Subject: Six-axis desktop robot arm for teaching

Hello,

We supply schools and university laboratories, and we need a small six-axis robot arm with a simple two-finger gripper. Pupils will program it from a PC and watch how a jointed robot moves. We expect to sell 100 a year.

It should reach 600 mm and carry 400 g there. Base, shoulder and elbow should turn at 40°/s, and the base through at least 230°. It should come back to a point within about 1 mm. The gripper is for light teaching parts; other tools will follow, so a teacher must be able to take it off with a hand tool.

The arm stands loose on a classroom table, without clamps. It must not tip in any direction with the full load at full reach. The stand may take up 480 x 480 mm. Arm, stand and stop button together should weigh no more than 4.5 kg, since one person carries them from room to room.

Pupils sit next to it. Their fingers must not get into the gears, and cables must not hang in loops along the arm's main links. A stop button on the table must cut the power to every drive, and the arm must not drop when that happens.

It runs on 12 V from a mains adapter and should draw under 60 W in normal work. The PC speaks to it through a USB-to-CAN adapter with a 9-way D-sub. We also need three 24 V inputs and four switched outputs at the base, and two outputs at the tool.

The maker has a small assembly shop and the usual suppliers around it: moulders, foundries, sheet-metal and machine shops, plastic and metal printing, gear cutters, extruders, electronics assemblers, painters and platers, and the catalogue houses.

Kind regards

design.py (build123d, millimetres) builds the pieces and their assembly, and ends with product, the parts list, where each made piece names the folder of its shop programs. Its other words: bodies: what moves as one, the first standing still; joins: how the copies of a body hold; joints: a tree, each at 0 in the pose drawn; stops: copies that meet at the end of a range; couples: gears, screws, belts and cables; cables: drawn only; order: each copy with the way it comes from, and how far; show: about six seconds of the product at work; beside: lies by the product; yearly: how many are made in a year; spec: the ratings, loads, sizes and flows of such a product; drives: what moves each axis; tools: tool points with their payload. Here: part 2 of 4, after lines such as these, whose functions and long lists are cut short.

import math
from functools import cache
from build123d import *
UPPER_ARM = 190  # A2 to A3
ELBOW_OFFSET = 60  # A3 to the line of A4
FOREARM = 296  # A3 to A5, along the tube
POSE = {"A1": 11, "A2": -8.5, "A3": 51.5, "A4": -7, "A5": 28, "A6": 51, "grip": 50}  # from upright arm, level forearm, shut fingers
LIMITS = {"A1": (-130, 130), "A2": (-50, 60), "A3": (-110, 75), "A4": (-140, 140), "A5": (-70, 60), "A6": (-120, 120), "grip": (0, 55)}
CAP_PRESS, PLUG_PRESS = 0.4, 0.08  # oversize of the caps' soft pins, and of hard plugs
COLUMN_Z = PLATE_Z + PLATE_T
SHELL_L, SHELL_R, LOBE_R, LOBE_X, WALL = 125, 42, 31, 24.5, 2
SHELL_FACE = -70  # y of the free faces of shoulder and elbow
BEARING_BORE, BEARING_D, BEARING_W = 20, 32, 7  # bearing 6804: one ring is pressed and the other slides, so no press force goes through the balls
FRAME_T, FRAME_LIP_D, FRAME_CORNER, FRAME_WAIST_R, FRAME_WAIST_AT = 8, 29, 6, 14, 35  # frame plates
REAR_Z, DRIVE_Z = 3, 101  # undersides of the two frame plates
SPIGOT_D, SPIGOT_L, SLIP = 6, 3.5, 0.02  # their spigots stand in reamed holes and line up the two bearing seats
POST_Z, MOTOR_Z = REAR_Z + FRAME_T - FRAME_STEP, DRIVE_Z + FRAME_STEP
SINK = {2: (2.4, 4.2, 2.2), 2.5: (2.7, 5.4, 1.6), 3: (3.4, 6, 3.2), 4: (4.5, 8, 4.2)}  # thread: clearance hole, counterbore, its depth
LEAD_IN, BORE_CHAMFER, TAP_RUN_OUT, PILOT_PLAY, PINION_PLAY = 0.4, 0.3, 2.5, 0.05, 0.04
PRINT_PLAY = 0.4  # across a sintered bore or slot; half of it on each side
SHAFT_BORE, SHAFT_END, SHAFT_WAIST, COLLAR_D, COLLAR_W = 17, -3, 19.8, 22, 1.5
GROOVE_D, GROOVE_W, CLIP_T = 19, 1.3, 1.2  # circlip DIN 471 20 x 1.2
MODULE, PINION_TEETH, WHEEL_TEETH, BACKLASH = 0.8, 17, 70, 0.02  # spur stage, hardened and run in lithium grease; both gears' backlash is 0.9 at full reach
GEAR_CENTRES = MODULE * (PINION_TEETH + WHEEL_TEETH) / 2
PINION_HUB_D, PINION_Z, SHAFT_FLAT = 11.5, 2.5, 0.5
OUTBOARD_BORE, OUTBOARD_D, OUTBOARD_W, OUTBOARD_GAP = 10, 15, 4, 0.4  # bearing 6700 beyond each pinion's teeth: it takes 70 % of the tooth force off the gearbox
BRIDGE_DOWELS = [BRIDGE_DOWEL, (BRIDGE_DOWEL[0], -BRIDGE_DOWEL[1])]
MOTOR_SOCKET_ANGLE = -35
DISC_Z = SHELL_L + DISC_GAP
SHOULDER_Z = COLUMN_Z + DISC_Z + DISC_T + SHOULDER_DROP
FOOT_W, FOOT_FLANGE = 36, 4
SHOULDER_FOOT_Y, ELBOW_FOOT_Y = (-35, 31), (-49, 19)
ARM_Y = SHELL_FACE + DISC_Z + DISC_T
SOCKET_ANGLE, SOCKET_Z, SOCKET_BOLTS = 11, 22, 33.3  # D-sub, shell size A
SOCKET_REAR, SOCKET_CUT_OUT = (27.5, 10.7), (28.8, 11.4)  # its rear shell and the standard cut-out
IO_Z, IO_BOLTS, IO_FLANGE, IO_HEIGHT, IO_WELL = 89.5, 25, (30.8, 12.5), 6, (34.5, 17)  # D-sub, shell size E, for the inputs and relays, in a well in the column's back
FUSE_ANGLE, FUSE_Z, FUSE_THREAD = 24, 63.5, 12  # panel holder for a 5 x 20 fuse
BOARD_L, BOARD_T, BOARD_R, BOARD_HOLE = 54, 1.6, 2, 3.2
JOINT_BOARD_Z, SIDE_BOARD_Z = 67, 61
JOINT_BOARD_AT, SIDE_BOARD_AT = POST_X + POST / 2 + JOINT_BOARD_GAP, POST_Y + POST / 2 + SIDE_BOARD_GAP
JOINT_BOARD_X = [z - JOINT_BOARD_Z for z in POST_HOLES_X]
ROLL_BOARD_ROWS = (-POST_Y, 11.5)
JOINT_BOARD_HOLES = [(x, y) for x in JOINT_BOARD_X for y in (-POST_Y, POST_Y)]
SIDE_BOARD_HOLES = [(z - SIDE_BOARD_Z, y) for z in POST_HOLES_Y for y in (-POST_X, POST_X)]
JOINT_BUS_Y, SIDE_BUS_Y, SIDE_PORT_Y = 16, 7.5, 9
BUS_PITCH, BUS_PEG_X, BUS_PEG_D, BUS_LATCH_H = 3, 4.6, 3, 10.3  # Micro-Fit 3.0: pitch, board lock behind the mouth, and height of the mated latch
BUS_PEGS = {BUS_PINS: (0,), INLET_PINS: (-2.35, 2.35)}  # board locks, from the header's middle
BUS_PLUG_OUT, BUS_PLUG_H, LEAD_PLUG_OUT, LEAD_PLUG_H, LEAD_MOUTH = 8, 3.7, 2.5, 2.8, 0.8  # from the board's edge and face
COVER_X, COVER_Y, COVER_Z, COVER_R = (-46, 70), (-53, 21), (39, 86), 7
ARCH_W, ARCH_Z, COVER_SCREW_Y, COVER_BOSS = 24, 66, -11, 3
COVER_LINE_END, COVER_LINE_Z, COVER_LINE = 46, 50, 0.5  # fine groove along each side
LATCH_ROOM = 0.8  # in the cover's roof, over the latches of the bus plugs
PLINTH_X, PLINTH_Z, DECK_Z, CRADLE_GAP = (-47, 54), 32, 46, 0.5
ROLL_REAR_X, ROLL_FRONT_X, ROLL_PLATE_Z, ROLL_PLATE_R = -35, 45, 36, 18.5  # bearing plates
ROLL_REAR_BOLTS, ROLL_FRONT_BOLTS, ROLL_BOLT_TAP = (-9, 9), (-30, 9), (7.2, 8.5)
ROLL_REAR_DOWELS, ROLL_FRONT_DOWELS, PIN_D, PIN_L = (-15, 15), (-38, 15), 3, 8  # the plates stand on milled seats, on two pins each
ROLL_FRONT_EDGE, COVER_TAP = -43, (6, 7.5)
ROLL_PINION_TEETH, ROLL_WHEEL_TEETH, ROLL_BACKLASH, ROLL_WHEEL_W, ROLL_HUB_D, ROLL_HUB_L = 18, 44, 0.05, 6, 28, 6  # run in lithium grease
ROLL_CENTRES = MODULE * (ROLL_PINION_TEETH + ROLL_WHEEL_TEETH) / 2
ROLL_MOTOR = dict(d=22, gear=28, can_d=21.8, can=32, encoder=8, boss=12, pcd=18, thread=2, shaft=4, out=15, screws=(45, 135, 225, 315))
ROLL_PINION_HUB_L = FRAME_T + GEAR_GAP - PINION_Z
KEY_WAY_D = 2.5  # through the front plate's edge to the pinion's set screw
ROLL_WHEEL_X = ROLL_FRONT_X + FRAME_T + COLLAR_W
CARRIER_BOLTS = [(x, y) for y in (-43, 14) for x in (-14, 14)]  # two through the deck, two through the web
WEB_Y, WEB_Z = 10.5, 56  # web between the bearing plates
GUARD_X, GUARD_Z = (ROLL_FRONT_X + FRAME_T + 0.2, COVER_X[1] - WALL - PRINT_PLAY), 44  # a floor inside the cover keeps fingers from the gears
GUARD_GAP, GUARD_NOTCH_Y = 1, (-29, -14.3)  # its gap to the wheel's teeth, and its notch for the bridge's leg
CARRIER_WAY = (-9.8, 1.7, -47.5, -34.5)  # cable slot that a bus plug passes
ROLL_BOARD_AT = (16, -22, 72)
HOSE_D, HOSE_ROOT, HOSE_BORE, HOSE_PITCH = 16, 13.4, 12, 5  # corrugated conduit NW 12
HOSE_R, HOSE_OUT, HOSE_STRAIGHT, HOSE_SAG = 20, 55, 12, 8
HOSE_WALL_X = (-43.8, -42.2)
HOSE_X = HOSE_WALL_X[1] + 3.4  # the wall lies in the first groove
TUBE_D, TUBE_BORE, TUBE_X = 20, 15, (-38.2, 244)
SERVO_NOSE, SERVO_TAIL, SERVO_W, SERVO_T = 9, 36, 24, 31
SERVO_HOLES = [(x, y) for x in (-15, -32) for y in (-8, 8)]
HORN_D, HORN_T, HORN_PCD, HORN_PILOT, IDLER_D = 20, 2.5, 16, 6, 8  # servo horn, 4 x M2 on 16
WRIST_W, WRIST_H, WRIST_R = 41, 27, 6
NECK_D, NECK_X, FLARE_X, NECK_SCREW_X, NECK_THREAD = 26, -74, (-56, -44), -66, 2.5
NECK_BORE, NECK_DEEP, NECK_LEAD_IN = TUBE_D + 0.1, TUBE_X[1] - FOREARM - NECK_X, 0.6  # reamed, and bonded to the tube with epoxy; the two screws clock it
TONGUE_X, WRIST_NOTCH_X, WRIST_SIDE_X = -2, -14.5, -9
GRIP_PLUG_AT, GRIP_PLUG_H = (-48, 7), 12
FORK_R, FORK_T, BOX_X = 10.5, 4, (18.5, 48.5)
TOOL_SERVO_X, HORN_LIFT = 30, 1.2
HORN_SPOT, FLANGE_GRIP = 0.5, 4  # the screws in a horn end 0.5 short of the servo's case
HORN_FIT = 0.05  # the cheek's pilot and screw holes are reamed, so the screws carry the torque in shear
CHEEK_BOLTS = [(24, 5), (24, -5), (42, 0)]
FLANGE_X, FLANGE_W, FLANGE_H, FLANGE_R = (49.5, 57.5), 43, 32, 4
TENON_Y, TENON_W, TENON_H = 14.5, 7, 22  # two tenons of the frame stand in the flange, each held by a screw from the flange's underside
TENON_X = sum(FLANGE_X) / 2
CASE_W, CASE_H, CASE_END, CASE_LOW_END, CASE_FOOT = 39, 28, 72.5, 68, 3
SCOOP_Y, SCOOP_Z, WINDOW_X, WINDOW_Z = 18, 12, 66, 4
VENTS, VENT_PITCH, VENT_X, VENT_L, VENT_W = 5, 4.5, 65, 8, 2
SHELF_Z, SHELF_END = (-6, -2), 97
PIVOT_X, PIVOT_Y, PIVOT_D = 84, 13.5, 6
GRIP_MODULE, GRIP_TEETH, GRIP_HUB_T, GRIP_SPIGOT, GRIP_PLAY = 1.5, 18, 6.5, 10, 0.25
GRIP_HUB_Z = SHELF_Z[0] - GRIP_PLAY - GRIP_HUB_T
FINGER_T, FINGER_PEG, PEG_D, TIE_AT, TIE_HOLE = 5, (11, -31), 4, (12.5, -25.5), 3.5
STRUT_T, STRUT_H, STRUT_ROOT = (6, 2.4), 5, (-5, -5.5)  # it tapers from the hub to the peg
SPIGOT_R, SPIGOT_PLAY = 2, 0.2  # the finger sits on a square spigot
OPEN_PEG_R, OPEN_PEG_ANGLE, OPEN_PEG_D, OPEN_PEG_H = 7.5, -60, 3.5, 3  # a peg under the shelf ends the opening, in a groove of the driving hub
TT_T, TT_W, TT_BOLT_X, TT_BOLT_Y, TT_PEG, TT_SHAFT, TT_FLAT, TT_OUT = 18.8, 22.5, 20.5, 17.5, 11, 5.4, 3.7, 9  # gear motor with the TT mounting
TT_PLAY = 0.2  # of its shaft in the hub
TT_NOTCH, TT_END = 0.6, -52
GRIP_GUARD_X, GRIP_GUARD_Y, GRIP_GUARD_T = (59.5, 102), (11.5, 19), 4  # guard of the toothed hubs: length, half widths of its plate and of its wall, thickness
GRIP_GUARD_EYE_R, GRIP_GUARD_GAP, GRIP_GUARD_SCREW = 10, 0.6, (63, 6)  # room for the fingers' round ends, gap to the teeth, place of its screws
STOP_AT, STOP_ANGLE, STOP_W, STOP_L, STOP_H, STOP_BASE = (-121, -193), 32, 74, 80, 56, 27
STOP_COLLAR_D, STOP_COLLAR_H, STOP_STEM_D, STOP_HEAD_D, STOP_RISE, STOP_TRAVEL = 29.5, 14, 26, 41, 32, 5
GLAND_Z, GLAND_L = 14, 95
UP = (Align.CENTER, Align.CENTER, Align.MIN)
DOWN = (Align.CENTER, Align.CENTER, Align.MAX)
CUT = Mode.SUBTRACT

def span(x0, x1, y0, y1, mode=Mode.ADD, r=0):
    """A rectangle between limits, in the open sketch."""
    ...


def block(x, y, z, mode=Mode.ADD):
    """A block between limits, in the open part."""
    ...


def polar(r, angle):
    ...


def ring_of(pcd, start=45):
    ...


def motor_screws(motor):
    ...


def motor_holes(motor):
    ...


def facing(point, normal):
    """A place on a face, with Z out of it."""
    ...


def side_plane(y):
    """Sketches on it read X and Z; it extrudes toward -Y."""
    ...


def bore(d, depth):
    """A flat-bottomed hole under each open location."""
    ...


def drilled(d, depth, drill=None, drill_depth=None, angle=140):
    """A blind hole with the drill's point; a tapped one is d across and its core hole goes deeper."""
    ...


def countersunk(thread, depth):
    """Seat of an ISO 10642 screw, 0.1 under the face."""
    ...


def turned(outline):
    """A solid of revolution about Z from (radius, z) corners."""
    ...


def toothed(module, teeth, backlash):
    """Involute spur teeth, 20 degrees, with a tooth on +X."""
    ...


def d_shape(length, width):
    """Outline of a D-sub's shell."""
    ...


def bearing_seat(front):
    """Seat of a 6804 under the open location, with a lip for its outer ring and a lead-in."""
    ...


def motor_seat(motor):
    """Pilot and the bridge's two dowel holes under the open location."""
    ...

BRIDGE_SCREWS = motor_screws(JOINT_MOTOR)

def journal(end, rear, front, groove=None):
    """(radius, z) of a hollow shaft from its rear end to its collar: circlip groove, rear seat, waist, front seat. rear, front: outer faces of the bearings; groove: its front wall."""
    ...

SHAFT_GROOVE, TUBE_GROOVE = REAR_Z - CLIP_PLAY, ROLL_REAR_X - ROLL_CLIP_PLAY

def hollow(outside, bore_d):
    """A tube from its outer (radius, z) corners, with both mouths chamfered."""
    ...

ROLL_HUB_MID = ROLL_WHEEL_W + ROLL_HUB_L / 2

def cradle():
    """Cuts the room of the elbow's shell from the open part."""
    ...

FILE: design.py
def make_carrier():
    y0, y1 = COVER_Y[0] + WALL + 0.2, COVER_Y[1] - WALL - 0.2
    ribs = [ROLL_BOARD_AT[0] + x for x in JOINT_BOARD_X]
    rows = [ROLL_BOARD_AT[1] + y for y in ROLL_BOARD_ROWS]
    with BuildPart() as carrier:
        block(PLINTH_X, (COVER_Y[0] + 1, COVER_Y[1] - 1), (PLINTH_Z, COVER_Z[0]))
        block((HOSE_WALL_X[0], ROLL_FRONT_X), (y0, y1), (PLINTH_Z, DECK_Z))
        block((ROLL_REAR_X + FRAME_T + 0.2, ROLL_FRONT_X), (WEB_Y, y1), (DECK_Z, WEB_Z))
        for x in ribs:  # two ribs carry the board
            block((x - 3, x + 3), (rows[0] - 4, rows[1] + 4), (DECK_Z, ROLL_BOARD_AT[2]))
        with BuildSketch(Plane.YZ.offset(HOSE_WALL_X[0])):  # the hose snaps into two keyholes
            span(y0, y1 - 6, DECK_Z, ELBOW_OFFSET + 10)
            with Locations((0, ELBOW_OFFSET), (-2 * HOSE_R, ELBOW_OFFSET)):
                Circle(HOSE_ROOT / 2, mode=CUT)
                Rectangle(HOSE_ROOT - 1, 12, align=(Align.CENTER, Align.MIN), mode=CUT)
        extrude(amount=HOSE_WALL_X[1] - HOSE_WALL_X[0])
        with BuildSketch(Plane.YZ.offset(ROLL_REAR_X)):
            with Locations((0, ELBOW_OFFSET)):
                Circle(TUBE_D / 2 + PRINT_PLAY)
            with Locations((-ROLL_CENTRES, ROLL_BOARD_AT[2])):  # open on top, so the motor tilts out
                SlotCenterToCenter(2 * (ROLL_BOARD_AT[2] - ELBOW_OFFSET), ROLL_MOTOR["d"] + 2 * PRINT_PLAY, rotation=90)
        extrude(amount=ROLL_FRONT_X - ROLL_REAR_X, mode=CUT)
        block((GUARD_X[0], GUARD_X[0] + WALL), (y0, y1), (PLINTH_Z, COVER_Z[0]))
        with BuildSketch(Plane.YZ.offset(GUARD_X[0])):  # floor under the gears; wheel and bridge slide in along it
            span(y0, y1, COVER_Z[0], GUARD_Z)
            span(*GUARD_NOTCH_Y, COVER_Z[0], GUARD_Z, CUT)
            with Locations((0, ELBOW_OFFSET)):
                Circle(MODULE * (ROLL_WHEEL_TEETH + 2) / 2 + GUARD_GAP, mode=CUT)
        extrude(amount=GUARD_X[1] - GUARD_X[0])
        for x, y in ROLL_SEATS:  # the stock that the print leaves for the mill and the reamer isn't drawn
            block(x, y, (ROLL_PLATE_Z, DECK_Z), CUT)
            for end in ((y[0], y[0] + 3), (y[1] - 3, y[1])):  # the cutter runs out into these
                block(x, end, (ROLL_PLATE_Z - 0.5, ROLL_PLATE_Z), CUT)
        with Locations(*[(x, y, ROLL_PLATE_Z) for x, y in ROLL_DOWELS]):
            bore(PIN_D + SLIP, ROLL_PLATE_Z - PLINTH_Z)
        block((-FOOT_W / 2 - 0.2, FOOT_W / 2 + 0.2), (ELBOW_FOOT_Y[0] - 0.2, COVER_Y[1]), (PLINTH_Z, SHELL_R + CRADLE_GAP), CUT)
        cradle()
        with BuildSketch(Plane.XY.offset(DECK_Z + 6)):
            span(*CARRIER_WAY, r=1)
        extrude(amount=-12, mode=CUT)
        with BuildSketch(Plane.XY.offset(DECK_Z)):  # lightening pockets
            span(26, 30, y0 + 3, WEB_Y - 3, r=1.5)
            span(-41, -26, y0 + 3, -ROLL_PLATE_R - 3, r=2)
        extrude(amount=ROLL_PLATE_Z + 1 - DECK_Z, mode=CUT)
        with Locations(*[(x, y, WEB_Z) for x, y in CARRIER_BOLTS]):
            bore(SINK[4][0], WEB_Z - SHELL_R)
        with Locations(*[(x, y, ROLL_BOARD_AT[2]) for x in ribs for y in rows]):
            bore(2.3, 5.7)
        with Locations(*[facing(p, (0, 0, -1)) for p in ROLL_BOLTS]):
            countersunk(3, ROLL_PLATE_Z - PLINTH_Z)
    return carrier.part


ROLL_BOLTS = [(x + FRAME_T / 2, y, PLINTH_Z) for x, ys in ((ROLL_REAR_X, ROLL_REAR_BOLTS), (ROLL_FRONT_X, ROLL_FRONT_BOLTS)) for y in ys]
ROLL_DOWELS = [(x + FRAME_T / 2, y) for x, ys in ((ROLL_REAR_X, ROLL_REAR_DOWELS), (ROLL_FRONT_X, ROLL_FRONT_DOWELS)) for y in ys]
ROLL_SEATS = [((ROLL_REAR_X - 0.2, ROLL_REAR_X + FRAME_T + 0.2), (-ROLL_PLATE_R - 0.2, ROLL_PLATE_R + 0.3)), ((ROLL_FRONT_X - 0.2, GUARD_X[0]), (ROLL_FRONT_EDGE - 0.2, ROLL_PLATE_R + 0.3))]
ROLL_FOOT = ROLL_PLATE_Z - ELBOW_OFFSET
ROLL_HEAD = COVER_Z[1] - WALL - COVER_BOSS - ELBOW_OFFSET


def roll_plate_outline(front):
    with BuildSketch() as outline:
        span(ROLL_FRONT_EDGE if front else -ROLL_PLATE_R, ROLL_PLATE_R, ROLL_FOOT, ROLL_HEAD if front else ROLL_PLATE_R + 1)
        fillet(outline.vertices().group_by(Axis.Y)[-1], 14)
    return outline.sketch


def roll_plate(front):
    with BuildPart() as plate:
        extrude(roll_plate_outline(front), FRAME_T)
        with Locations((0, 0, FRAME_T)):
            bearing_seat(front)
            if front:
                with Locations((-ROLL_CENTRES, 0)):
                    motor_seat(ROLL_MOTOR)
                    with Locations(*motor_screws(ROLL_MOTOR)):
                        CounterBoreHole(SINK[2][0] / 2, SINK[2][1] / 2, SINK[2][2], FRAME_T)
                    with Locations(*BRIDGE_SCREWS):
                        bore(3, FRAME_T)
        with Locations(*[facing((x, ROLL_FOOT, FRAME_T / 2), (0, -1, 0)) for x in (ROLL_FRONT_BOLTS if front else ROLL_REAR_BOLTS)]):
            drilled(3, ROLL_BOLT_TAP[0], 2.5, ROLL_BOLT_TAP[1])
        with Locations(*[facing((x, ROLL_FOOT, FRAME_T / 2), (0, -1, 0)) for x in (ROLL_FRONT_DOWELS if front else ROLL_REAR_DOWELS)]):
            drilled(PIN_D, PIN_L / 2 + 1)
        if front:
            with Locations(facing((ROLL_FRONT_EDGE, 0, PINION_Z + ROLL_PINION_HUB_L / 2), (-1, 0, 0))):
                bore(KEY_WAY_D, -ROLL_FRONT_EDGE - ROLL_CENTRES)
            with Locations(facing((COVER_SCREW_Y, ROLL_HEAD, FRAME_T / 2), (0, 1, 0))):
                drilled(2, COVER_TAP[0], 1.6, COVER_TAP[1])
    return plate.part


def make_roll_front_plate():
    return roll_plate(front=True)


def make_roll_rear_plate():
    return roll_plate(front=False)


def make_forearm_cover():
    with BuildPart() as cover:
        for inset, mode in ((0, Mode.ADD), (WALL, CUT)):
            with BuildSketch(Plane.YZ.offset(COVER_X[0] + inset)) as section:
                span(COVER_Y[0] + inset, COVER_Y[1] - inset, COVER_Z[0], COVER_Z[1] - inset)
                fillet(section.vertices().group_by(Axis.Y)[-1], COVER_R - inset)
            extrude(amount=COVER_X[1] - COVER_X[0] - 2 * inset, mode=mode)
            if not inset:
                fillet([e for e in cover.edges() if e.bounding_box().size.X < 0.1 and e.center().Z > COVER_Z[0] + 1], 0.8)
        for x, arches in ((COVER_X[1] - WALL, [(0, ARCH_Z, ARCH_W)]), (COVER_X[0], [(y, ELBOW_OFFSET, HOSE_D + 0.6) for y in (0, -2 * HOSE_R)])):
            with BuildSketch(Plane.YZ.offset(x)):
                for y, z, width in arches:
                    span(y - width / 2, y + width / 2, COVER_Z[0], z)
                    with Locations((y, z)):
                        Circle(width / 2)
            extrude(amount=WALL, mode=CUT)
        cradle()
        with Locations(*[(0, y, COVER_LINE_Z) for y in COVER_Y]):
            block((COVER_X[0], COVER_LINE_END), (-COVER_LINE / 2, COVER_LINE / 2), (-COVER_LINE / 2, COVER_LINE / 2), CUT)
        with Locations(*[(ROLL_BOARD_AT[0] - BOARD_L / 2, ROLL_BOARD_AT[1] + y, COVER_Z[1] - WALL) for y in (-JOINT_BUS_Y, JOINT_BUS_Y)]):
            block((-BUS_PLUG_OUT - 1, 6), (-4, 4), (0, LATCH_ROOM), CUT)
        with Locations((ROLL_FRONT_X + FRAME_T / 2, COVER_SCREW_Y, COVER_Z[1])):
            Cylinder(4, WALL + COVER_BOSS, align=DOWN)
            countersunk(2, WALL + COVER_BOSS)
    return cover.part


TUBE_FLAT_X = ROLL_WHEEL_X + ROLL_HUB_MID
TUBE_FLAT_W, TUBE_FLAT_DEEP = 5, SHAFT_FLAT  # for the wheel's set screw
NECK_SCREW_WAYS = ((0, 1, 0), (0, 0, -1))


def make_forearm_tube():
    """Along Z; its X is the forearm's -Z."""
    r = TUBE_D / 2
    with BuildPart() as tube:
        add(hollow([*journal(TUBE_X[0], ROLL_REAR_X, ROLL_FRONT_X + FRAME_T, TUBE_GROOVE), (COLLAR_D / 2, ROLL_WHEEL_X), (r, ROLL_WHEEL_X), (r, TUBE_X[1] - LEAD_IN), (r - LEAD_IN, TUBE_X[1])], TUBE_BORE))
        block((-r, TUBE_FLAT_DEEP - r), (-r, r), (TUBE_FLAT_X - TUBE_FLAT_W / 2, TUBE_FLAT_X + TUBE_FLAT_W / 2), CUT)
        with Locations(facing((r, 0, FOREARM + NECK_SCREW_X), (1, 0, 0)), facing((0, r, FOREARM + NECK_SCREW_X), (0, 1, 0))):
            bore(NECK_THREAD, r)
    return tube.part


HOSE_LEG = [(0, 0), (-HOSE_STRAIGHT, 0), (-HOSE_OUT, -HOSE_SAG)]
HOSE_WAY = [(x, 0, z) for x, z in HOSE_LEG] + [(x, -2 * HOSE_R, z) for x, z in HOSE_LEG[::-1]]


def make_hose():
    """A half loop that sags a little; its legs end at x = 0."""
    rib = turned([(HOSE_ROOT / 2 - 0.4, -1.6), (HOSE_D / 2 - 0.6, -1.4), (HOSE_D / 2, -0.7), (HOSE_D / 2, 0.7), (HOSE_D / 2 - 0.6, 1.4), (HOSE_ROOT / 2 - 0.4, 1.6)])
    with BuildPart() as hose:
        with BuildLine() as path:
            FilletPolyline(*HOSE_WAY, radius=HOSE_R - 0.5)
        with BuildSketch(Plane.YZ):
            Circle(HOSE_ROOT / 2)
            Circle(HOSE_BORE / 2, mode=CUT)
        line = path.wire()
        sweep(path=line)
        first = 1.7 / line.length
        grooves = round((1 - 2 * first) * line.length / HOSE_PITCH)
        places = [first + (1 - 2 * first) * k / grooves for k in range(grooves + 1)]
        with Locations(*[facing(line @ t, line % t) for t in places]):
            add(rib)
    return hose.part


# ================================================================ wrist
def make_wrist_socket():
    half_w, half_h = SERVO_T / 2, (SERVO_W + PRINT_PLAY) / 2
    with BuildPart() as socket:
        with BuildSketch(Plane.YZ.offset(FLARE_X[0])):
            RectangleRounded(NECK_D + 0.6, NECK_D + 0.4, NECK_D / 2)
        with BuildSketch(Plane.YZ.offset(FLARE_X[1])) as box:
            RectangleRounded(WRIST_W, WRIST_H, WRIST_R)
        loft()
        extrude(box.sketch, TONGUE_X - FLARE_X[1])
        with BuildSketch(Plane.YZ.offset(NECK_X)):
            Circle(NECK_D / 2)
        extrude(amount=FLARE_X[0] - NECK_X)
        with Locations(facing((NECK_X, 0, 0), (-1, 0, 0))):
            drilled(NECK_BORE, NECK_DEEP, angle=118)  # the stock that the print leaves for the reamer isn't drawn
            Cone(NECK_BORE / 2, NECK_BORE / 2 + NECK_LEAD_IN, NECK_LEAD_IN, align=DOWN, mode=CUT)
            bore(TUBE_BORE, -NECK_X)
        block((-SERVO_TAIL - PRINT_PLAY / 2, 0), (-half_w - PRINT_PLAY, half_w), (-half_h, half_h), CUT)  # the servo is screwed to the wall on +Y
        block((FLARE_X[1] - 2, -SERVO_TAIL), (-11, 11), (-9, 9), CUT)  # room for the servo's plug
        for s in (1, -1):  # the fork swings in two notches
            with BuildSketch(side_plane(s * (half_w + 3) + 3)):
                span(WRIST_SIDE_X, 0, -WRIST_H, WRIST_H)
                Circle(FORK_R + 0.6)
                span(WRIST_NOTCH_X, 0, 8, WRIST_H)
                span(WRIST_NOTCH_X + 3, 0, -8, -WRIST_H)
            extrude(amount=6, mode=CUT)
        block((-24, 0), (-11, 11), (-WRIST_H, 0), CUT)  # the servo leads leave underneath
        with Locations(*[facing((x, WRIST_W / 2, z), (0, 1, 0)) for x, z in SOCKET_BOLTS_AT]):
            countersunk(2, 6)
        with Locations(*[facing(Vector(NECK_SCREW_X, 0, 0) + Vector(way) * (NECK_D / 2 - 0.5), way) for way in NECK_SCREW_WAYS]):
            Cylinder(SINK[NECK_THREAD][1] / 2, 2, align=UP, mode=CUT)
            bore(SINK[NECK_THREAD][0], 5)
        with Locations(GRIP_PLUG_AT):  # the gripper's connector comes through the tube and up this window
            Box(6, 8, WRIST_H, align=UP, mode=CUT)
    return socket.part


SOCKET_BOLTS_AT = [(-32, -8), (-32, 8), (-15, -8)]


def fork_arm():
    with BuildSketch() as arm:
        Circle(FORK_R)
        span(0, BOX_X[1], -FORK_R, FORK_R)
    return arm.sketch


def make_wrist_bracket():
    inner, half = WRIST_W / 2 - FORK_T, (SERVO_W + PRINT_PLAY) / 2
    floor = TOOL_SERVO_X + SERVO_T / 2
    with BuildPart() as bracket:
        with BuildSketch(side_plane(WRIST_W / 2)):
            span(*BOX_X, -SERVO_TAIL, FORK_R)
        extrude(amount=WRIST_W)
        with BuildSketch(side_plane(-inner)) as side:
            add(fork_arm())
            span(*BOX_X, -SERVO_TAIL, FORK_R)
            fillet([v for v in side.vertices() if abs(v.X - BOX_X[0]) + abs(v.Y + FORK_R) < 0.1], 3)
        extrude(amount=FORK_T)
        block(BOX_X, (inner, WRIST_W / 2), (-FORK_R - PRINT_PLAY / 2, FORK_R), CUT)  # seat of the horn cheek
        block((BOX_X[0], floor), (-half, half), (-SERVO_TAIL, SERVO_NOSE + PRINT_PLAY / 2), CUT)
        with BuildSketch(Plane.YZ.offset(floor)):
            with Locations((0, -HORN_LIFT)):  # the servo slides in low, then rises to its place
                Circle(HORN_D / 2 + 0.3)
            span(-HORN_D / 2 - 0.3, HORN_D / 2 + 0.3, -HORN_LIFT, HORN_D)
        extrude(amount=BOX_X[1] - floor, mode=CUT)
        with Locations(facing((0, -inner, 0), (0, 1, 0))):
            r = (IDLER_D + PRINT_PLAY) / 2
            add(turned([(0, 0), (r + LEAD_IN, 0), (r, -LEAD_IN), (r, -2.2), (0, -2.2)]), mode=CUT)
        with Locations(*[facing((BOX_X[1], y, z), (1, 0, 0)) for z, y in SERVO_HOLES]):
            countersunk(2, 4)
        with Locations(*[facing((x, inner, z), (0, 1, 0)) for x, z in CHEEK_BOLTS]):
            bore(3, 5)
    return bracket.part


def make_horn_cheek():
    """Its outer face is at z = FORK_T."""
    web = WRIST_W / 2 - SERVO_T / 2 - HORN_T
    with BuildPart() as cheek:
        extrude(fork_arm(), FORK_T)
        with Locations((0, 0, FORK_T - web)):
            bore(2 * FORK_R + 2, FORK_T)  # room for the horn
        Cylinder((HORN_PILOT + HORN_FIT) / 2, 2 * FORK_T, mode=CUT)  # the stock that the print leaves for the reamers isn't drawn
        with Locations((0, 0, FORK_T)):
            bore(2 * FORK_R + 2, HORN_SPOT)
            with Locations(*ring_of(HORN_PCD)):
                bore(2 + HORN_FIT, FORK_T)
            with Locations(*[(x, -z) for x, z in CHEEK_BOLTS]):
                countersunk(2, FORK_T)
    return cheek.part


# ================================================================ gripper
def tenon_screws(height):
    """On the underside of something so high."""
    return [facing((TENON_X, y, -height / 2), (0, 0, -1)) for y in (-TENON_Y, TENON_Y)]


def make_tool_flange():
    horn = TOOL_SERVO_X + SERVO_T / 2 + HORN_T
    with BuildPart() as flange:
        with BuildSketch(Plane.YZ.offset(FLANGE_X[0])):
            RectangleRounded(FLANGE_W, FLANGE_H, FLANGE_R)
        extrude(amount=FLANGE_X[1] - FLANGE_X[0])
        with Locations(facing((FLANGE_X[0], 0, 0), (1, 0, 0))):
            Cylinder(HORN_D / 2 - 0.1, FLANGE_X[0] - horn, align=DOWN)
        with Locations(facing((FLANGE_X[1], 0, 0), (1, 0, 0))):
            bore(HORN_PILOT + PRINT_PLAY, FLANGE_X[1] - horn)
            with Locations(*ring_of(HORN_PCD)):
                CounterBoreHole(1.1, SINK[2][1] / 2, FLANGE_X[1] - horn - FLANGE_GRIP, FLANGE_X[1] - horn)
        for y in (-TENON_Y, TENON_Y):
            block(FLANGE_X, (y - (TENON_W + PRINT_PLAY) / 2, y + (TENON_W + PRINT_PLAY) / 2), (-TENON_H / 2, TENON_H / 2 + PRINT_PLAY), CUT)
        with Locations(*tenon_screws(FLANGE_H)):
            bore(SINK[3][0], FLANGE_H / 2)
    return flange.part


def guard_screws(z):
    return [facing((GRIP_GUARD_SCREW[0], s * GRIP_GUARD_SCREW[1], z), (0, 0, -1)) for s in (-1, 1)]


GRIP_MOTOR_BOLTS = [(PIVOT_X + s * TT_BOLT_Y / 2, TT_BOLT_X - PIVOT_Y) for s in (-1, 1)]
PIN_END = GRIP_HUB_Z - FINGER_T - GRIP_PLAY
SHELF_INSERTS = [*GRIP_MOTOR_BOLTS, (PIVOT_X, PIVOT_Y)]

def make_gripper_frame():
    x0 = FLANGE_X[1]
    with BuildPart() as frame:
        for y in (-TENON_Y, TENON_Y):
            block((FLANGE_X[0] + PRINT_PLAY / 2, x0), (y - TENON_W / 2, y + TENON_W / 2), (-TENON_H / 2, TENON_H / 2))
        chamfer(frame.edges().group_by(Axis.X)[0], 0.5)
        block((x0, CASE_END), (-CASE_W / 2, CASE_W / 2), (-CASE_H / 2, CASE_H / 2))
        with BuildSketch(Plane.XY.offset(SHELF_Z[0])):
            span(CASE_END - 8, SHELF_END, -CASE_W / 2, CASE_W / 2, r=4)
            with Locations((PIVOT_X, -PIVOT_Y)):
                Circle(SHELF_END - PIVOT_X)
        extrude(amount=SHELF_Z[1] - SHELF_Z[0])
        block((CASE_LOW_END, CASE_END), (-CASE_W, CASE_W), (-CASE_H, SHELF_Z[0]), CUT)
        with BuildSketch(Plane.YZ.offset(x0 + CASE_FOOT)):  # a scoop at each corner
            with GridLocations(2 * SCOOP_Y, 2 * SCOOP_Z, 2, 2):
                RectangleRounded(12, 11, 3.5)
        extrude(amount=CASE_END - x0, mode=CUT)
        block((x0, CASE_END - WALL), (-10.3, 10.3), (SHELF_Z[1], CASE_H / 2 - WALL), CUT)
        block((x0, CASE_LOW_END - WALL), (-10.3, 10.3), (WALL - CASE_H / 2, 0), CUT)
        block((x0 + 1.5, CASE_LOW_END - 1), (-11, 11), (1 - CASE_H / 2, SHELF_Z[0]))  # pad for the guard's screws
        with Locations(*guard_screws(-CASE_H / 2)):
            bore(2.3, 7)
        block((WINDOW_X, CASE_END - WALL), (-CASE_W, CASE_W), (SHELF_Z[1], WINDOW_Z), CUT)  # a window in each side
        with BuildSketch(Plane.XY.offset(CASE_H / 2)):
            with Locations((VENT_X, 0)):
                with GridLocations(0, VENT_PITCH, 1, VENTS):
                    SlotOverall(VENT_L, VENT_W)
        extrude(amount=-WALL, mode=CUT)
        with Locations(*tenon_screws(TENON_H)):
            bore(4, 6)
        with Locations(Vector(PIVOT_X, -PIVOT_Y, SHELF_Z[0]) + Vector(*polar(OPEN_PEG_R, OPEN_PEG_ANGLE))):
            Cylinder(OPEN_PEG_D / 2, OPEN_PEG_H, align=DOWN)
        with Locations((0, 0, SHELF_Z[1])):
            with Locations((PIVOT_X, -PIVOT_Y)):
                bore(7, 4)
            with Locations((PIVOT_X, TT_PEG - PIVOT_Y)):
                bore(4.3, 4)
            with Locations(*SHELF_INSERTS):
                bore(4, 4)
    return frame.part


def make_gripper_guard():
    """It closes in the toothed hubs: a plate between the fingers, and a wall in front that they pass under."""
    (start, end), (narrow, wide) = GRIP_GUARD_X, GRIP_GUARD_Y
    under, low, top = -CASE_H / 2, -CASE_H / 2 - GRIP_GUARD_T, SHELF_Z[0] - GRIP_PLAY
    tip = GRIP_MODULE * (GRIP_TEETH / 2 + 1) + GRIP_GUARD_GAP
    with BuildPart() as guard:
        for x, half, z0, z1, r in ((start, narrow, low, under, GRIP_GUARD_EYE_R), (PIVOT_X, narrow, low + 1, top, tip), (PIVOT_X, wide, GRIP_HUB_Z + 2 * GRIP_PLAY, top, tip)):
            with BuildSketch(Plane.XY.offset(z0)):
                span(x, end, -half, half, r=2)
                with Locations((PIVOT_X, -PIVOT_Y), (PIVOT_X, PIVOT_Y)):
                    Circle(r, mode=CUT)
            extrude(amount=z1 - z0)
        with Locations(*guard_screws(low)):
            bore(3.2, GRIP_GUARD_T)
    return guard.part


def finger_gear(hand):
    """Toothed hub with a strut that drives the finger by a peg in its corner; hand 1 lies at -Y, -1 is its opposite. The finger lies under z = 0."""
    root = GRIP_MODULE * (GRIP_TEETH / 2 - 1.25)
    step = 360 / GRIP_TEETH
    first = 70 if hand > 0 else 60  # one has a tooth, the other a gap, on the line of centres
    flip = lambda p: (p[0], hand * p[1])
    with BuildPart() as hub:
        with BuildSketch():
            add(toothed(GRIP_MODULE, GRIP_TEETH, 0.25).rotate(Axis.Z, hand * first))
            fan = [(0, 0)] + [flip(polar(2 * root, first + step * (k - 0.5))) for k in range(6)]
            Polygon(*fan[::hand], align=None, mode=Mode.INTERSECT)
            Circle(root + 0.1)
        extrude(amount=GRIP_HUB_T)
        with BuildSketch(Plane.XY.offset(GRIP_HUB_T - STRUT_H)):
            a, b = Vector(flip(STRUT_ROOT)), Vector(flip(FINGER_PEG))
            thick, thin = ((b - a).normalized().rotate(Axis.Z, 90) * t / 2 for t in STRUT_T)
            Polygon(a - thick, b - thin, b + thin, a + thick, align=None)
        extrude(amount=STRUT_H)
        with Locations(flip(FINGER_PEG)):
            Cylinder(PEG_D / 2 + 1, GRIP_HUB_T, align=UP)
            Cylinder((PEG_D - PRINT_PLAY) / 2, FINGER_T, align=DOWN)
        with BuildSketch():
            RectangleRounded(GRIP_SPIGOT - SPIGOT_PLAY, GRIP_SPIGOT - SPIGOT_PLAY, SPIGOT_R)
        extrude(amount=-FINGER_T)
        if hand > 0:
            with BuildSketch(Plane.XY.offset(GRIP_HUB_T)):  # its end meets the shelf's peg when the fingers are open; they shut on each other
                shut, spare = OPEN_PEG_ANGLE - 3, math.degrees(PRINT_PLAY / 2 / OPEN_PEG_R)
                SlotArc(CenterArc((0, 0), OPEN_PEG_R, shut, OPEN_PEG_ANGLE + LIMITS["grip"][1] - spare - shut), OPEN_PEG_D + PRINT_PLAY)
            extrude(amount=-OPEN_PEG_H - GRIP_PLAY, mode=CUT)
            with BuildSketch(Plane.XY.offset(GRIP_HUB_T)):  # for the TT motor's flatted shaft
                Circle((TT_SHAFT + TT_PLAY) / 2)
                Rectangle(TT_FLAT + TT_PLAY, 2 * TT_SHAFT, mode=Mode.INTERSECT)
            extrude(amount=SHELF_Z[1] - TT_OUT - GRIP_HUB_Z - GRIP_HUB_T, mode=CUT)
        Hole(1.25 if hand > 0 else (PIVOT_D + PRINT_PLAY) / 2)
    return hub.part


def make_driving_gear():
    return finger_gear(1)


def make_driven_gear():
    return finger_gear(-1)


def finger_outline():
    """About its pivot, shut: the pad lies on y = PIVOT_Y. Two round notches hold round things."""
    pad = PIVOT_Y - 0.1
    with BuildSketch() as outline:
        Polygon((7, -35), (16, -35), (19.5, -29.5), (66, -3.5), (74, 5.5), (78, 7), (78, pad), (67.5, pad), (67.5, 7.5), (37, 7.5), (30.5, 7.5), (22, -4), (12, -2), (4, 5), (-2, -4), (7, -9), align=None)
        Circle(9)
        with Locations((51.5, 13)):
            Circle(16.5, mode=CUT)
        with Locations((24.5, -4.5)):
            Circle(10, mode=CUT)
        fillet([v for v in outline.vertices() if v.Y < -33], 3)
        fillet([v for v in outline.vertices() if 28 < v.X < 40 and v.Y > 3], 1.6)
        fillet([v for v in outline.vertices() if (round(v.X, 1), round(v.Y, 1)) in ((19.5, -29.5), (74, 5.5), (66, -3.5))], 4)
        fillet([v for v in outline.vertices() if 0 < v.X < 9 and -10 < v.Y < 9 and abs(math.hypot(v.X, v.Y) - 9) < 0.01 and v.Y > -5], 2.5)
    return outline.sketch


def finger_socket():
    with BuildSketch() as socket:
        RectangleRounded(GRIP_SPIGOT, GRIP_SPIGOT, SPIGOT_R)
    return socket.sketch


def make_finger():
    with BuildPart() as finger:
        extrude(finger_outline(), FINGER_T)
        extrude(finger_socket(), FINGER_T, mode=CUT)
        with Locations(FINGER_PEG):
            Hole(PEG_D / 2)
        with Locations(TIE_AT):
            Hole(TIE_HOLE / 2)
    return finger.part


# ================================================================ standard parts
HEADS = {"ISO4762": {2: (3.8, 2, 1.5), 3: (5.5, 3, 2.5), 4: (7, 4, 3)}, "ISO7380": {2.5: (4.7, 1.4, 1.5), 3: (5.7, 1.65, 2), 4: (7.6, 2.2, 2.5)}, "ISO10642": {2: (4.48, 1.24, 1.3), 3: (6.72, 1.86, 2), 4: (8.96, 2.48, 2.5)},
         "ISO7045": {2: (4, 1.6, 1.8), 2.5: (5, 2.1, 2.4)}, "TAPPING": {2.2: (4.2, 1.8, 2), 2.9: (5.5, 2.4, 2.8)}, "ISO4026": {3: (3, 0, 1.5)}}  # head diameter, height, key


@cache
def screw(name):
    """A standard screw by its name; the origin lies under the head, or on the flat top of a countersunk or set screw."""
    kind, size = name.split()
    d, length = map(float, size.lstrip("M").split("x"))
    across, high, key = HEADS[kind][d]
    r, rim = d / 2, across / 2
    tip = [(0, -length), (0.1 * d, -length), (r, 0.8 * d - length)] if kind == "TAPPING" else [(0, -length), (0.38 * d, -length), (r, 0.12 * d - length)]
    pan = [(r, 0), (rim, 0), (rim, 0.45 * high), (0.87 * rim, 0.8 * high), (0.6 * rim, high), (0, high)]
    head = {"ISO4762": [(r, 0), (rim, 0), (rim, 0.9 * high), (rim - 0.1 * high, high), (0, high)], "ISO10642": [(r, -high), (rim, 0), (0, 0)], "ISO4026": [(r, 0), (0, 0)],
            "ISO7380": [(r, 0), (rim, 0), (rim, 0.15 * high), (0.8 * rim, 0.6 * high), (0.48 * rim, high), (0, high)]}.get(kind, pan)
    with BuildPart() as piece:
        add(turned(tip + head))
        with BuildSketch(Plane.XY.offset(head[-1][1])):
            if head is pan:
                Rectangle(key, 0.25 * key)
                Rectangle(0.25 * key, key)
            else:
                RegularPolygon(key / 2, 6, major_radius=False)
        extrude(amount=-0.55 * (high or d), mode=CUT)
    return piece.part


def ring(outside, hole, low, high):
    return turned([(hole / 2, low), (outside / 2, low), (outside / 2, high), (hole / 2, high)])


def make_insert(thread, length):
    return ring(thread + 1, thread, -length, 0)


def make_sleeve(length):
    with BuildPart() as sleeve:
        Cylinder(3, length, align=UP)
        chamfer(sleeve.edges().filter_by(GeomType.CIRCLE), 0.2)
        Cylinder(1.6, length, align=UP, mode=CUT)
    return sleeve.part


def make_bearing_inner():
    return ring(23.8, BEARING_BORE, 0, BEARING_W)


def make_bearing_outer():
    # balls, cage and both seals are drawn as one with the outer ring
    r, w = BEARING_D / 2, BEARING_W
    return turned([(12.1, 0.3), (14.3, 0.3), (14.3, 0), (r - 0.3, 0), (r, 0.3), (r, w - 0.3), (r - 0.3, w), (14.3, w), (14.3, w - 0.3), (12.1, w - 0.3)])


def make_outboard_inner():
    r, w = OUTBOARD_BORE / 2, OUTBOARD_W
    return turned([(r, 0), (5.9, 0), (5.9, 1.4), (5.6, 1.7), (5.6, w - 1.7), (5.9, w - 1.4), (5.9, w), (r, w)])


def make_outboard_outer():
    # balls, cage and both shields are drawn as one with the outer ring
    r, w = OUTBOARD_D / 2, OUTBOARD_W
    balls = [(6, w - 1.35), (5.63, w - 1.72), (5.63, 1.72), (6, 1.35)]
    return turned([(6, 0.2), (6.8, 0.2), (6.8, 0), (r - 0.15, 0), (r, 0.15), (r, w - 0.15), (r - 0.15, w), (6.8, w), (6.8, w - 0.2), (6, w - 0.2), *balls])


def make_circlip():
    inner, lug = GROOVE_D / 2, 3.8
    with BuildPart() as clip:
        with BuildSketch():
            with Locations((0, 0.5)):
                Circle(inner + 2.1)
            span(-lug - 2, lug + 2, -inner - 4, -0.6 * inner)
            Circle(inner + 4, mode=Mode.INTERSECT)
            Circle(inner, mode=CUT)
            span(2 - lug, lug - 2, -inner - 5, 0, CUT)
            with Locations((-lug, -10.85), (lug, -10.85)):
                Circle(1, mode=CUT)
        extrude(amount=CLIP_T)
    return clip.part


def make_dowel(d, length):
    r, end = d / 2, d / 10
    return turned([(0, 0), (r - end, 0), (r, end), (r, length - end), (r - end, length), (0, length)])


def make_nut(thread, across, high):
    with BuildPart() as nut:
        with BuildSketch():
            RegularPolygon(across / 2, 6, major_radius=False, rotation=30)
            Circle(thread / 2, mode=CUT)
        extrude(amount=high)
    return nut.part


def gear_motor(m):
    """Planetary gearbox and brushed motor; the face is at z = 0."""
    gear, can = -m["gear"], -m["gear"] - m["can"]
    r, can_r = m["d"] / 2, m["can_d"] / 2
    seams = [p for z in (gear + 6, -7) for p in ((r, z - 0.3), (r - 0.3, z), (r, z + 0.3))]  # between the ring gear and its two flanges
    with BuildPart() as motor:
        add(turned([(0, can), (can_r - 0.8, can), (can_r, can + 0.8), (can_r, gear), (r - 0.4, gear), (r, gear + 0.4), *seams, (r, -0.4), (r - 0.4, 0),
                    (m["boss"] / 2, 0), (m["boss"] / 2, 2), (m["shaft"] / 2 + 0.1, 2), (m["shaft"] / 2 + 0.1, -6), (0, -6)]))
        with Locations(*motor_holes(m)):
            bore(m["thread"], 2 * m["thread"] + 1)
    return motor.part


def encoder(m, side_plug):
    """Two-channel Hall encoder under its cap on the motor's rear, with the six-way plug for both."""
    end, r = -m["gear"] - m["can"] - m["encoder"], m["can_d"] / 2 - 1.5
    with BuildPart() as cap:
        with Locations(Location((0, 0, end), (0, 0, MOTOR_SOCKET_ANGLE * side_plug))):
            Cylinder(r, m["encoder"], align=UP)
            if side_plug:
                block((r - 5, r + 1), (-7, 7), (1.5, 6.5))
            else:
                block((-7, 7), (-2.5, 2.5), (-1.5, 1))
    return cap.part


def motor_shaft(m):
    r = m["shaft"] / 2
    with BuildPart() as shaft:
        add(turned([(0, -6), (r, -6), (r, m["out"] - 0.3), (r - 0.3, m["out"]), (0, m["out"])]))
        block((r - SHAFT_FLAT, r), (-r, r), (PINION_Z, m["out"]), CUT)
    return shaft.part


def make_bus_plug(pins):
    """Micro-Fit right-angle header, two rows of so many pins, with its latching plug; the mouth is at x = 0."""
    half = pins * BUS_PITCH / 2
    with BuildPart() as plug:
        block((0, 9.9), (-half - 1.85, half + 1.85), (0, 7.4))
        block((-BUS_PLUG_OUT, 0), (-half - 0.45, half + 0.45), (0.25, 7.15))
        block((-BUS_PLUG_OUT + 1, 4), (-1.7, 1.7), (7.15, BUS_LATCH_H))
        with Locations(*[(BUS_PEG_X, y) for y in BUS_PEGS[pins]]):
            Cylinder(BUS_PEG_D / 2 - 0.1, BOARD_T + 1, align=DOWN)
    return plug.part


def make_lead_plug():
    """JST PH six-way right-angle header with its plug; it is surface-mounted, so no tails stand under the board."""
    with BuildPart() as plug:
        block((LEAD_MOUTH, LEAD_MOUTH + 7.6), (-7.95, 7.95), (0, 5.5))
        block((-LEAD_PLUG_OUT, LEAD_MOUTH), (-6.9, 6.9), (0.6, 5.1))
    return plug.part


def make_tool_plug():
    """JST GH six-way right-angle header with its latching plug, for the gripper's lead: another series than the servos' beside it, so that the two can't be swapped."""
    with BuildPart() as plug:
        block((LEAD_MOUTH, LEAD_MOUTH + 4.05), (-5.375, 5.375), (0, 4.25))
        block((-LEAD_PLUG_OUT, LEAD_MOUTH), (-4.375, 4.375), (0.2, 4.35))
    return plug.part


def make_servo():
    """Smart servo: the output is the Z axis, the tail runs to -X; opposite the horn is a seat for an idler."""
    with BuildPart() as servo:
        with BuildSketch(Plane.XY.offset(-SERVO_T / 2)) as outline:
            span(-SERVO_TAIL, SERVO_NOSE, -SERVO_W / 2, SERVO_W / 2)
            chamfer(outline.vertices().group_by(Axis.X)[-1], 4)
        extrude(amount=SERVO_T)
        with Locations((0, 0, -SERVO_T / 2)):
            Cylinder(2, 3, align=UP, mode=CUT)
        with Locations((0, 0, SERVO_T / 2)):
            bore(HORN_PILOT + 0.2, 5)
            with Locations(*SERVO_HOLES):
                bore(2, 6.5)
        with Locations(*[facing((5, y, -SERVO_T / 2), (0, 0, -1)) for y in (-7, 7)]):
            bore(3, 1)  # case screws
    return servo.part


def make_servo_idler():
    back = -SERVO_T / 2
    return turned([(0, back - HORN_T), (IDLER_D / 2, back - HORN_T), (IDLER_D / 2, back), (2, back), (2, back + 3), (0, back + 3)])


def make_servo_horn():
    top = SERVO_T / 2 + HORN_T
    with BuildPart() as horn:
        r, pilot = HORN_D / 2, HORN_PILOT / 2
        add(turned([(0, top - HORN_T - 5), (pilot, top - HORN_T - 5), (pilot, top - HORN_T + 0.1), (r, top - HORN_T + 0.1), (r, top), (pilot, top), (pilot, top + 1.5), (0, top + 1.5)]))
        with Locations(*ring_of(HORN_PCD)):
            Hole(1)
    return horn.part


def make_grip_gearbox():
    """It lies on z = 0, and its motor at -X."""
    with BuildPart() as box:
        with BuildSketch() as outline:
            span(-26.3, 11.3, -TT_W / 2, TT_W / 2)
            fillet(outline.vertices().group_by(Axis.X)[-1], 5)
        extrude(amount=TT_T)
        chamfer(box.edges().group_by(Axis.Z)[-1], 0.5)
        with BuildSketch(Plane.YZ.offset(-26.3)):
            with Locations((0, TT_T / 2)):
                Circle(TT_W / 2)
                Rectangle(TT_W, TT_T - 1.4, mode=Mode.INTERSECT)
        extrude(amount=-11.7)
        block((-34.5, -31.5), (-2.5, 2.5), (TT_T - 1, TT_T + 1))  # hook for the strap
        with BuildSketch(Plane.XY.offset(TT_T / 2 - 1.5)):
            with Locations((12.3, 0)):
                SlotCenterToCenter(4, 5.4)
            with Locations((14.3, 0)):
                Circle(1.5, mode=CUT)
        extrude(amount=3)
        Cylinder(4.5, TT_T + 0.6, align=UP)
        with Locations((-TT_PEG, 0)):
            Cylinder(2, 2, align=DOWN)
        with Locations(*[(-TT_BOLT_X, y, TT_T) for y in (-TT_BOLT_Y / 2, TT_BOLT_Y / 2)]):
            CounterBoreHole(1.55, 3.3, TT_NOTCH)
        Hole(TT_SHAFT / 2 + 0.1)
    return box.part


def grip_can(start, length):
    with BuildPart() as can:
        with BuildSketch(Plane.YZ.offset(start)):
            with Locations((0, TT_T / 2)):
                Circle(10.1)
                Rectangle(21, 15.1, mode=Mode.INTERSECT)
        extrude(amount=-length)
    return can.part


def make_grip_motor():
    return grip_can(-38, 8)


def make_grip_motor_end():
    with BuildPart() as end:
        add(grip_can(-46, 4.5))
        fillet(end.edges().group_by(Axis.X)[0], 1.2)
        with Locations(facing((-50.5, 0, TT_T / 2), (-1, 0, 0))):
            Cylinder(5, -50.5 - TT_END, align=UP)
    return end.part


def make_grip_strap():
    """Clear band from the gearbox's hook round the motor's end."""
    low, high, t = 0.7, TT_T - 0.7, 0.6
    with BuildPart() as strap:
        with BuildSketch(side_plane(5)):
            span(TT_END - t, -20, low - t, high + t, r=2)
            span(TT_END, -20, low, high, CUT, r=2 - t)
            span(-29, -19, -1, TT_T, CUT)
        extrude(amount=10)
        block((-34.5, -31.3), (-2.7, 2.7), (high - t, TT_T), CUT)
    return strap.part


def make_grip_shaft():
    with BuildPart() as shaft:
        with BuildSketch(Plane.XY.offset(-TT_OUT)):
            Circle(TT_SHAFT / 2)
            Rectangle(TT_FLAT, TT_SHAFT, mode=Mode.INTERSECT)
        extrude(amount=TT_T + 2 * TT_OUT)
        Cylinder(TT_SHAFT / 2, TT_T, align=UP)
        with Locations((0, 0, TT_T + TT_OUT), (0, 0, -TT_OUT)):
            Cylinder(0.9, 14, mode=CUT)
    return shaft.part


def make_finger_tie():
    """Round a finger's corner and its strut; z = 0 is the finger's underside."""
    with BuildPart() as tie:
        with BuildSketch(side_plane(1.25)):
            span(-9.2, 0.5, -1, FINGER_T + GRIP_HUB_T + 1, r=1.4)
            span(-11.9, -8.4, 4, 8, r=0.5)
            span(-8.2, -0.5, 0, FINGER_T + GRIP_HUB_T, CUT, r=0.4)
        extrude(amount=2.5)
    return tie.part


def make_grip_plug():
    with BuildPart() as plug:
        Box(6 + PLUG_PRESS, 8 + PLUG_PRESS, GRIP_PLUG_H, align=UP)
        with Locations((3, 0, GRIP_PLUG_H - 2.5)):
            Box(2, 4.5, 2, mode=CUT)
    return plug.part


def make_base_socket():
    with BuildPart() as socket:
        with BuildSketch():
            RectangleRounded(39.1, 12.5, 1)
            with GridLocations(SOCKET_BOLTS, 0, 2, 1):
                Circle(1.55, mode=CUT)
        extrude(amount=1)
        extrude(d_shape(24.7, 8), 7)
        extrude(d_shape(*SOCKET_REAR), -5)
        Box(21, 4, 8, align=DOWN)  # solder cups
    return socket.part


def make_io_socket():
    """It stands upright on the board, on two riveted posts that are tapped for the plug's screws."""
    with BuildPart() as socket:
        extrude(d_shape(19.3, 10.7), IO_HEIGHT)
        with BuildSketch(Plane.XY.offset(IO_HEIGHT)):
            RectangleRounded(*IO_FLANGE, 1)
        extrude(amount=-1)
        extrude(d_shape(16.3, 8), IO_HEIGHT + 6)
        with GridLocations(IO_BOLTS, 0, 2, 1):
            Cylinder(2.4, IO_HEIGHT + 5, align=UP)
            Cylinder(BOARD_HOLE / 2 - 0.1, BOARD_T + 1, align=DOWN)
            with Locations((0, 0, IO_HEIGHT + 5)):
                bore(2.3, 4.5)
    return socket.part


JACK_THREAD = 8


def make_jack_post():
    with BuildPart() as post:
        with BuildSketch():
            RegularPolygon(2.4, 6, major_radius=False)
        extrude(amount=5)
        Cylinder(1.5, JACK_THREAD, align=DOWN)
        with Locations((0, 0, 5)):
            bore(2.5, 4.5)
    return post.part


PLUG_EARS, PLUG_L = 14, 43


def make_base_plug():
    with BuildPart() as hood:
        with BuildSketch(side_plane(8)):
            Polygon((-20.5, 0.3), (20.5, 0.3), (20.5, PLUG_EARS), (13.5, PLUG_EARS), (13.5, PLUG_L), (-13.5, PLUG_L), (-13.5, PLUG_EARS), (-20.5, PLUG_EARS), align=None)
        extrude(amount=16)
        chamfer(hood.edges().filter_by(Axis.Z), 1.2)
        chamfer(hood.edges().group_by(Axis.Z)[-1], 0.6)
        block((-13, 13), (-8.8, 8.8), (4, 12))  # latches of the two halves
        block((-11.5, 11.5), (-8.6, 8.6), (26, 35))
        block((-13.9, 13.9), (-5.5, 5.5), (PLUG_EARS, PLUG_L - 6))  # a raised strip on the two narrow sides
        with Locations(*[facing((x, y, PLUG_EARS + 1), (0, y, 0)) for x in (-18.5, 18.5) for y in (-4.5, 4.5)]):  # an ear on each side of each screw
            Cylinder(2.5, 3, align=UP)
            Cylinder(0.8, 3, align=UP, mode=CUT)
        block((-19.8, 19.8), (-6.5, 6.5), (0, 1.2), CUT)
        extrude(d_shape(24.7, 8), 7, mode=CUT)
        with GridLocations(SOCKET_BOLTS, 0, 2, 1):
            Cylinder(2.9, 6, align=UP, mode=CUT)
            Hole(1.35)
        with BuildSketch(Plane.XY.offset(PLUG_L)):
            SlotOverall(16, 11)
        extrude(amount=-8, mode=CUT)
    return hood.part


def make_fuse_holder():
    with BuildPart() as holder:
        r = FUSE_THREAD / 2
        add(turned([(0, -21), (r - 1, -21), (r - 1, -9), (r, -9), (r, 0), (7.5, 0), (7.5, 2), (7.1, 2), (7.1, 6), (6.5, 6.6), (5, 6.6), (5, 6.3), (0, 6.3)]))
        with Locations(Location((0, 0, 6.3), (0, 0, 65))):
            Box(8, 1.2, 2.4, mode=CUT)  # coin slot
        block((-1.5, 1.5), (-0.25, 0.25), (-25, -21))  # solder tag
    return holder.part


def stop_box_half(low, high, room):
    with BuildPart() as half:
        with BuildSketch(Plane.XY.offset(low)):
            RectangleRounded(STOP_W, STOP_L, 7)
        extrude(amount=high - low)
        fillet(half.edges().group_by(Axis.Z)[-1 if low else 0], 1.5)
        with BuildSketch(Plane.XY.offset(room)):
            RectangleRounded(STOP_W - 5, STOP_L - 5, 4.5)
        extrude(amount=high - low - 2.5, mode=CUT)
    return half.part


def make_stop_base():
    with BuildPart() as base:
        add(stop_box_half(0, STOP_BASE, 2.5))
        with Locations(facing((0, -STOP_L / 2, GLAND_Z), (0, -1, 0))):
            bore(20, 3)
    return base.part


def make_stop_lid():
    with BuildPart() as lid:
        add(stop_box_half(STOP_BASE, STOP_H, STOP_BASE))
        with Locations((0, 0, STOP_H)):
            bore(22, 3)
            with GridLocations(STOP_W - 16, STOP_L - 16, 2, 2):
                bore(6, 1.5)  # sunk lid screws
    return lid.part


def make_stop_collar():
    r, stem, top = STOP_COLLAR_D / 2, STOP_STEM_D / 2 + 0.15, STOP_H + STOP_COLLAR_H
    with BuildPart() as collar:
        add(turned([(0, STOP_H - 10), (11, STOP_H - 10), (11, STOP_H), (r, STOP_H), (r, STOP_H + 8), (r - 0.4, STOP_H + 8), (r - 0.4, top), (stem, top), (stem, top - 2 - STOP_TRAVEL), (0, top - 2 - STOP_TRAVEL)]))
        block((-15, 15), (-5, 5), (GLAND_Z, STOP_H - 10))  # contact block
    return collar.part


def make_stop_head():
    r, stem, top, low = STOP_HEAD_D / 2, STOP_STEM_D / 2, STOP_H + STOP_RISE, STOP_H + STOP_COLLAR_H - 2
    with BuildPart() as head:
        with BuildSketch(Plane.XZ):
            with BuildLine():
                Polyline((0, top), (0, low), (stem, low), (stem, top - 7.5), (r - 0.5, top - 7.5), (r, top - 6.5), (r - 0.5, top - 4))
                TangentArc((0, top), (r - 0.5, top - 4), tangent=(1, 0))
            make_face()
        revolve(axis=Axis.Z)
    return head.part


def make_stop_gland():
    coils = [p for z in range(28, GLAND_L - 10, 6) for r in [10.5 - (z - 28) / 16] for p in ((r - 2.5, z), (r, z + 1), (r, z + 3.5), (r - 2.6, z + 4.5))]
    with BuildPart() as gland:
        add(turned([(3.6, -8), (10, -8), (10, 22), (8.5, 26), *coils, (6.5, GLAND_L - 6), (6.5, GLAND_L), (3.6, GLAND_L)]))
        for z, high in ((0, 5), (8, 13)):
            with BuildSketch(Plane.XY.offset(z)):
                RegularPolygon(12, 6, major_radius=False)
                Circle(8, mode=CUT)
            extrude(amount=high)
    return gland.part


def make_supply_socket():
    return turned([(0, 0), (4, 0), (7.5, 14), (7.5, 45), (5.2, 45), (5.2, 36), (0, 36)])


def make_can_plug():
    with BuildPart() as plug:
        with BuildSketch(side_plane(7.5)):
            Polygon((-6, 0), (6, 0), (16, 20), (16, 34), (-16, 34), (-16, 20), align=None)
        extrude(amount=15)
        with Locations((0, 0, 34)):
            add(extrude(d_shape(17, 8), 6, mode=Mode.PRIVATE))
    return plug.part


# ================================================================ where everything stands
def hinge(parent, at, axis, angle):
    return parent * Pos(*at) * Location((0, 0, 0), axis, angle)


X, Y, Z = (1, 0, 0), (0, 1, 0), (0, 0, 1)
FLIP, ALONG_X, HALF_TURN = Rot(180, 0, 0), Rot(0, 90, 0), Rot(0, 0, 180)
world = Location()
shoulder = hinge(world, (0, 0, SHOULDER_Z), Z, POSE["A1"])
upper = hinge(shoulder, (0, 0, 0), Y, POSE["A2"])
elbow = hinge(upper, (0, 0, UPPER_ARM), Y, POSE["A3"])
roll_axis = elbow * Pos(0, 0, ELBOW_OFFSET)
tube = hinge(roll_axis, (0, 0, 0), X, POSE["A4"])
socket_frame = tube * Pos(FOREARM, 0, 0)
wrist = hinge(socket_frame, (0, 0, 0), Y, POSE["A5"])
tool = hinge(wrist, (0, 0, 0), X, POSE["A6"])
jaws = [hinge(tool, (PIVOT_X, -hand * PIVOT_Y, GRIP_HUB_Z), Z, -hand * POSE["grip"]) for hand in (1, -1)]
stop_box = Pos(*STOP_AT) * Rot(0, 0, STOP_ANGLE)
gland = stop_box * facing((0, -STOP_L / 2, GLAND_Z), (0, -1, 0))

LYING = Pos(0, SHELL_FACE, 0) * Rot(-90, 0, 0)
modules = [Pos(0, 0, COLUMN_Z), shoulder * LYING, elbow * LYING]
wheel_angles = [POSE["A1"], POSE["A2"], -POSE["A3"]]
outputs = [m * Rot(0, 0, a) for m, a in zip(modules, wheel_angles)]
motors = [m * Pos(-GEAR_CENTRES, 0, MOTOR_Z) for m in modules]


def meshing(wheel_angle, wheel_teeth, pinion_teeth, flat=90):
    """Angle of a pinion that stands on -X of its wheel, with its flat as near to the given angle as its teeth allow."""
    step = 360 / pinion_teeth
    angle = step / 2 - (wheel_angle - 180) * wheel_teeth / pinion_teeth
    return angle + step * round((flat - angle) / step)


rotors = [m * Rot(0, 0, meshing(a, WHEEL_TEETH, PINION_TEETH)) for m, a in zip(motors, wheel_angles)]
pinions = [r * Pos(0, 0, PINION_Z) for r in rotors]
ACROSS = Plane(origin=(0, 0, 0), x_dir=Y, z_dir=X).location  # Z along the tube, X to the far side
roll_drive = roll_axis * ACROSS
hose = roll_axis * Pos(HOSE_X, 0, 0)
roll_front, roll_rear = roll_drive * Pos(0, 0, ROLL_FRONT_X), roll_drive * Pos(0, 0, ROLL_REAR_X + FRAME_T) * Rot(0, 180, 0)
roll_motor = roll_front * Pos(-ROLL_CENTRES, 0, 0)
roll_rotor = roll_motor * Rot(0, 0, meshing(POSE["A4"] + 90, ROLL_WHEEL_TEETH, ROLL_PINION_TEETH, flat=180))
roll_pinion = roll_rotor * Pos(0, 0, PINION_Z)
roll_wheel = tube * ACROSS * Rot(0, 0, 90) * Pos(0, 0, ROLL_WHEEL_X)
rear_plates = [m * Pos(0, 0, REAR_Z + FRAME_T) * FLIP for m in modules]
drive_plates = [m * Pos(0, 0, DRIVE_Z) for m in modules]
bridges = [p * Pos(-GEAR_CENTRES, 0, FRAME_T) for p in drive_plates] + [roll_motor * Pos(0, 0, FRAME_T)]
bridge_dowels = [b * Pos(*BRIDGE_DOWELS[1]) for b in bridges] + [bridges[3] * Pos(*BRIDGE_DOWELS[0])]
bearings = [p * Pos(0, 0, FRAME_T - BEARING_W) for pair in (*zip(rear_plates, drive_plates), (roll_rear, roll_front)) for p in pair]
clips = [m * Pos(0, 0, SHAFT_GROOVE - CLIP_T) * Rot(0, 0, a) for m, a in zip(modules, (0, 140, -50))] + [roll_drive * Pos(0, 0, TUBE_GROOVE - CLIP_T)]
feet = [shoulder, elbow * Rot(0, 180, 0)]
seat = outputs[0] * Pos(0, 0, DISC_Z)
arm = upper * Plane((0, ARM_Y, 0), x_dir=Z, z_dir=Y).location
discs = [outputs[1] * Pos(0, 0, DISC_Z), outputs[2] * Pos(0, 0, DISC_Z) * HALF_TURN]
shell_halves = [m * turn for m in modules for turn in (world, HALF_TURN)]
joint_boards = [m * Plane((JOINT_BOARD_AT, 0, JOINT_BOARD_Z), x_dir=Z, z_dir=X).location for m in modules] + [elbow * Pos(*ROLL_BOARD_AT)]
side_boards = [m * Plane((0, SIDE_BOARD_AT, SIDE_BOARD_Z), x_dir=Z, z_dir=Y).location for m in (modules[0], modules[2])]
joint_board_holes = [b * Pos(*p) for b in joint_boards[:3] for p in JOINT_BOARD_HOLES]
side_board_holes = [b * Pos(*p) for b in side_boards for p in SIDE_BOARD_HOLES]
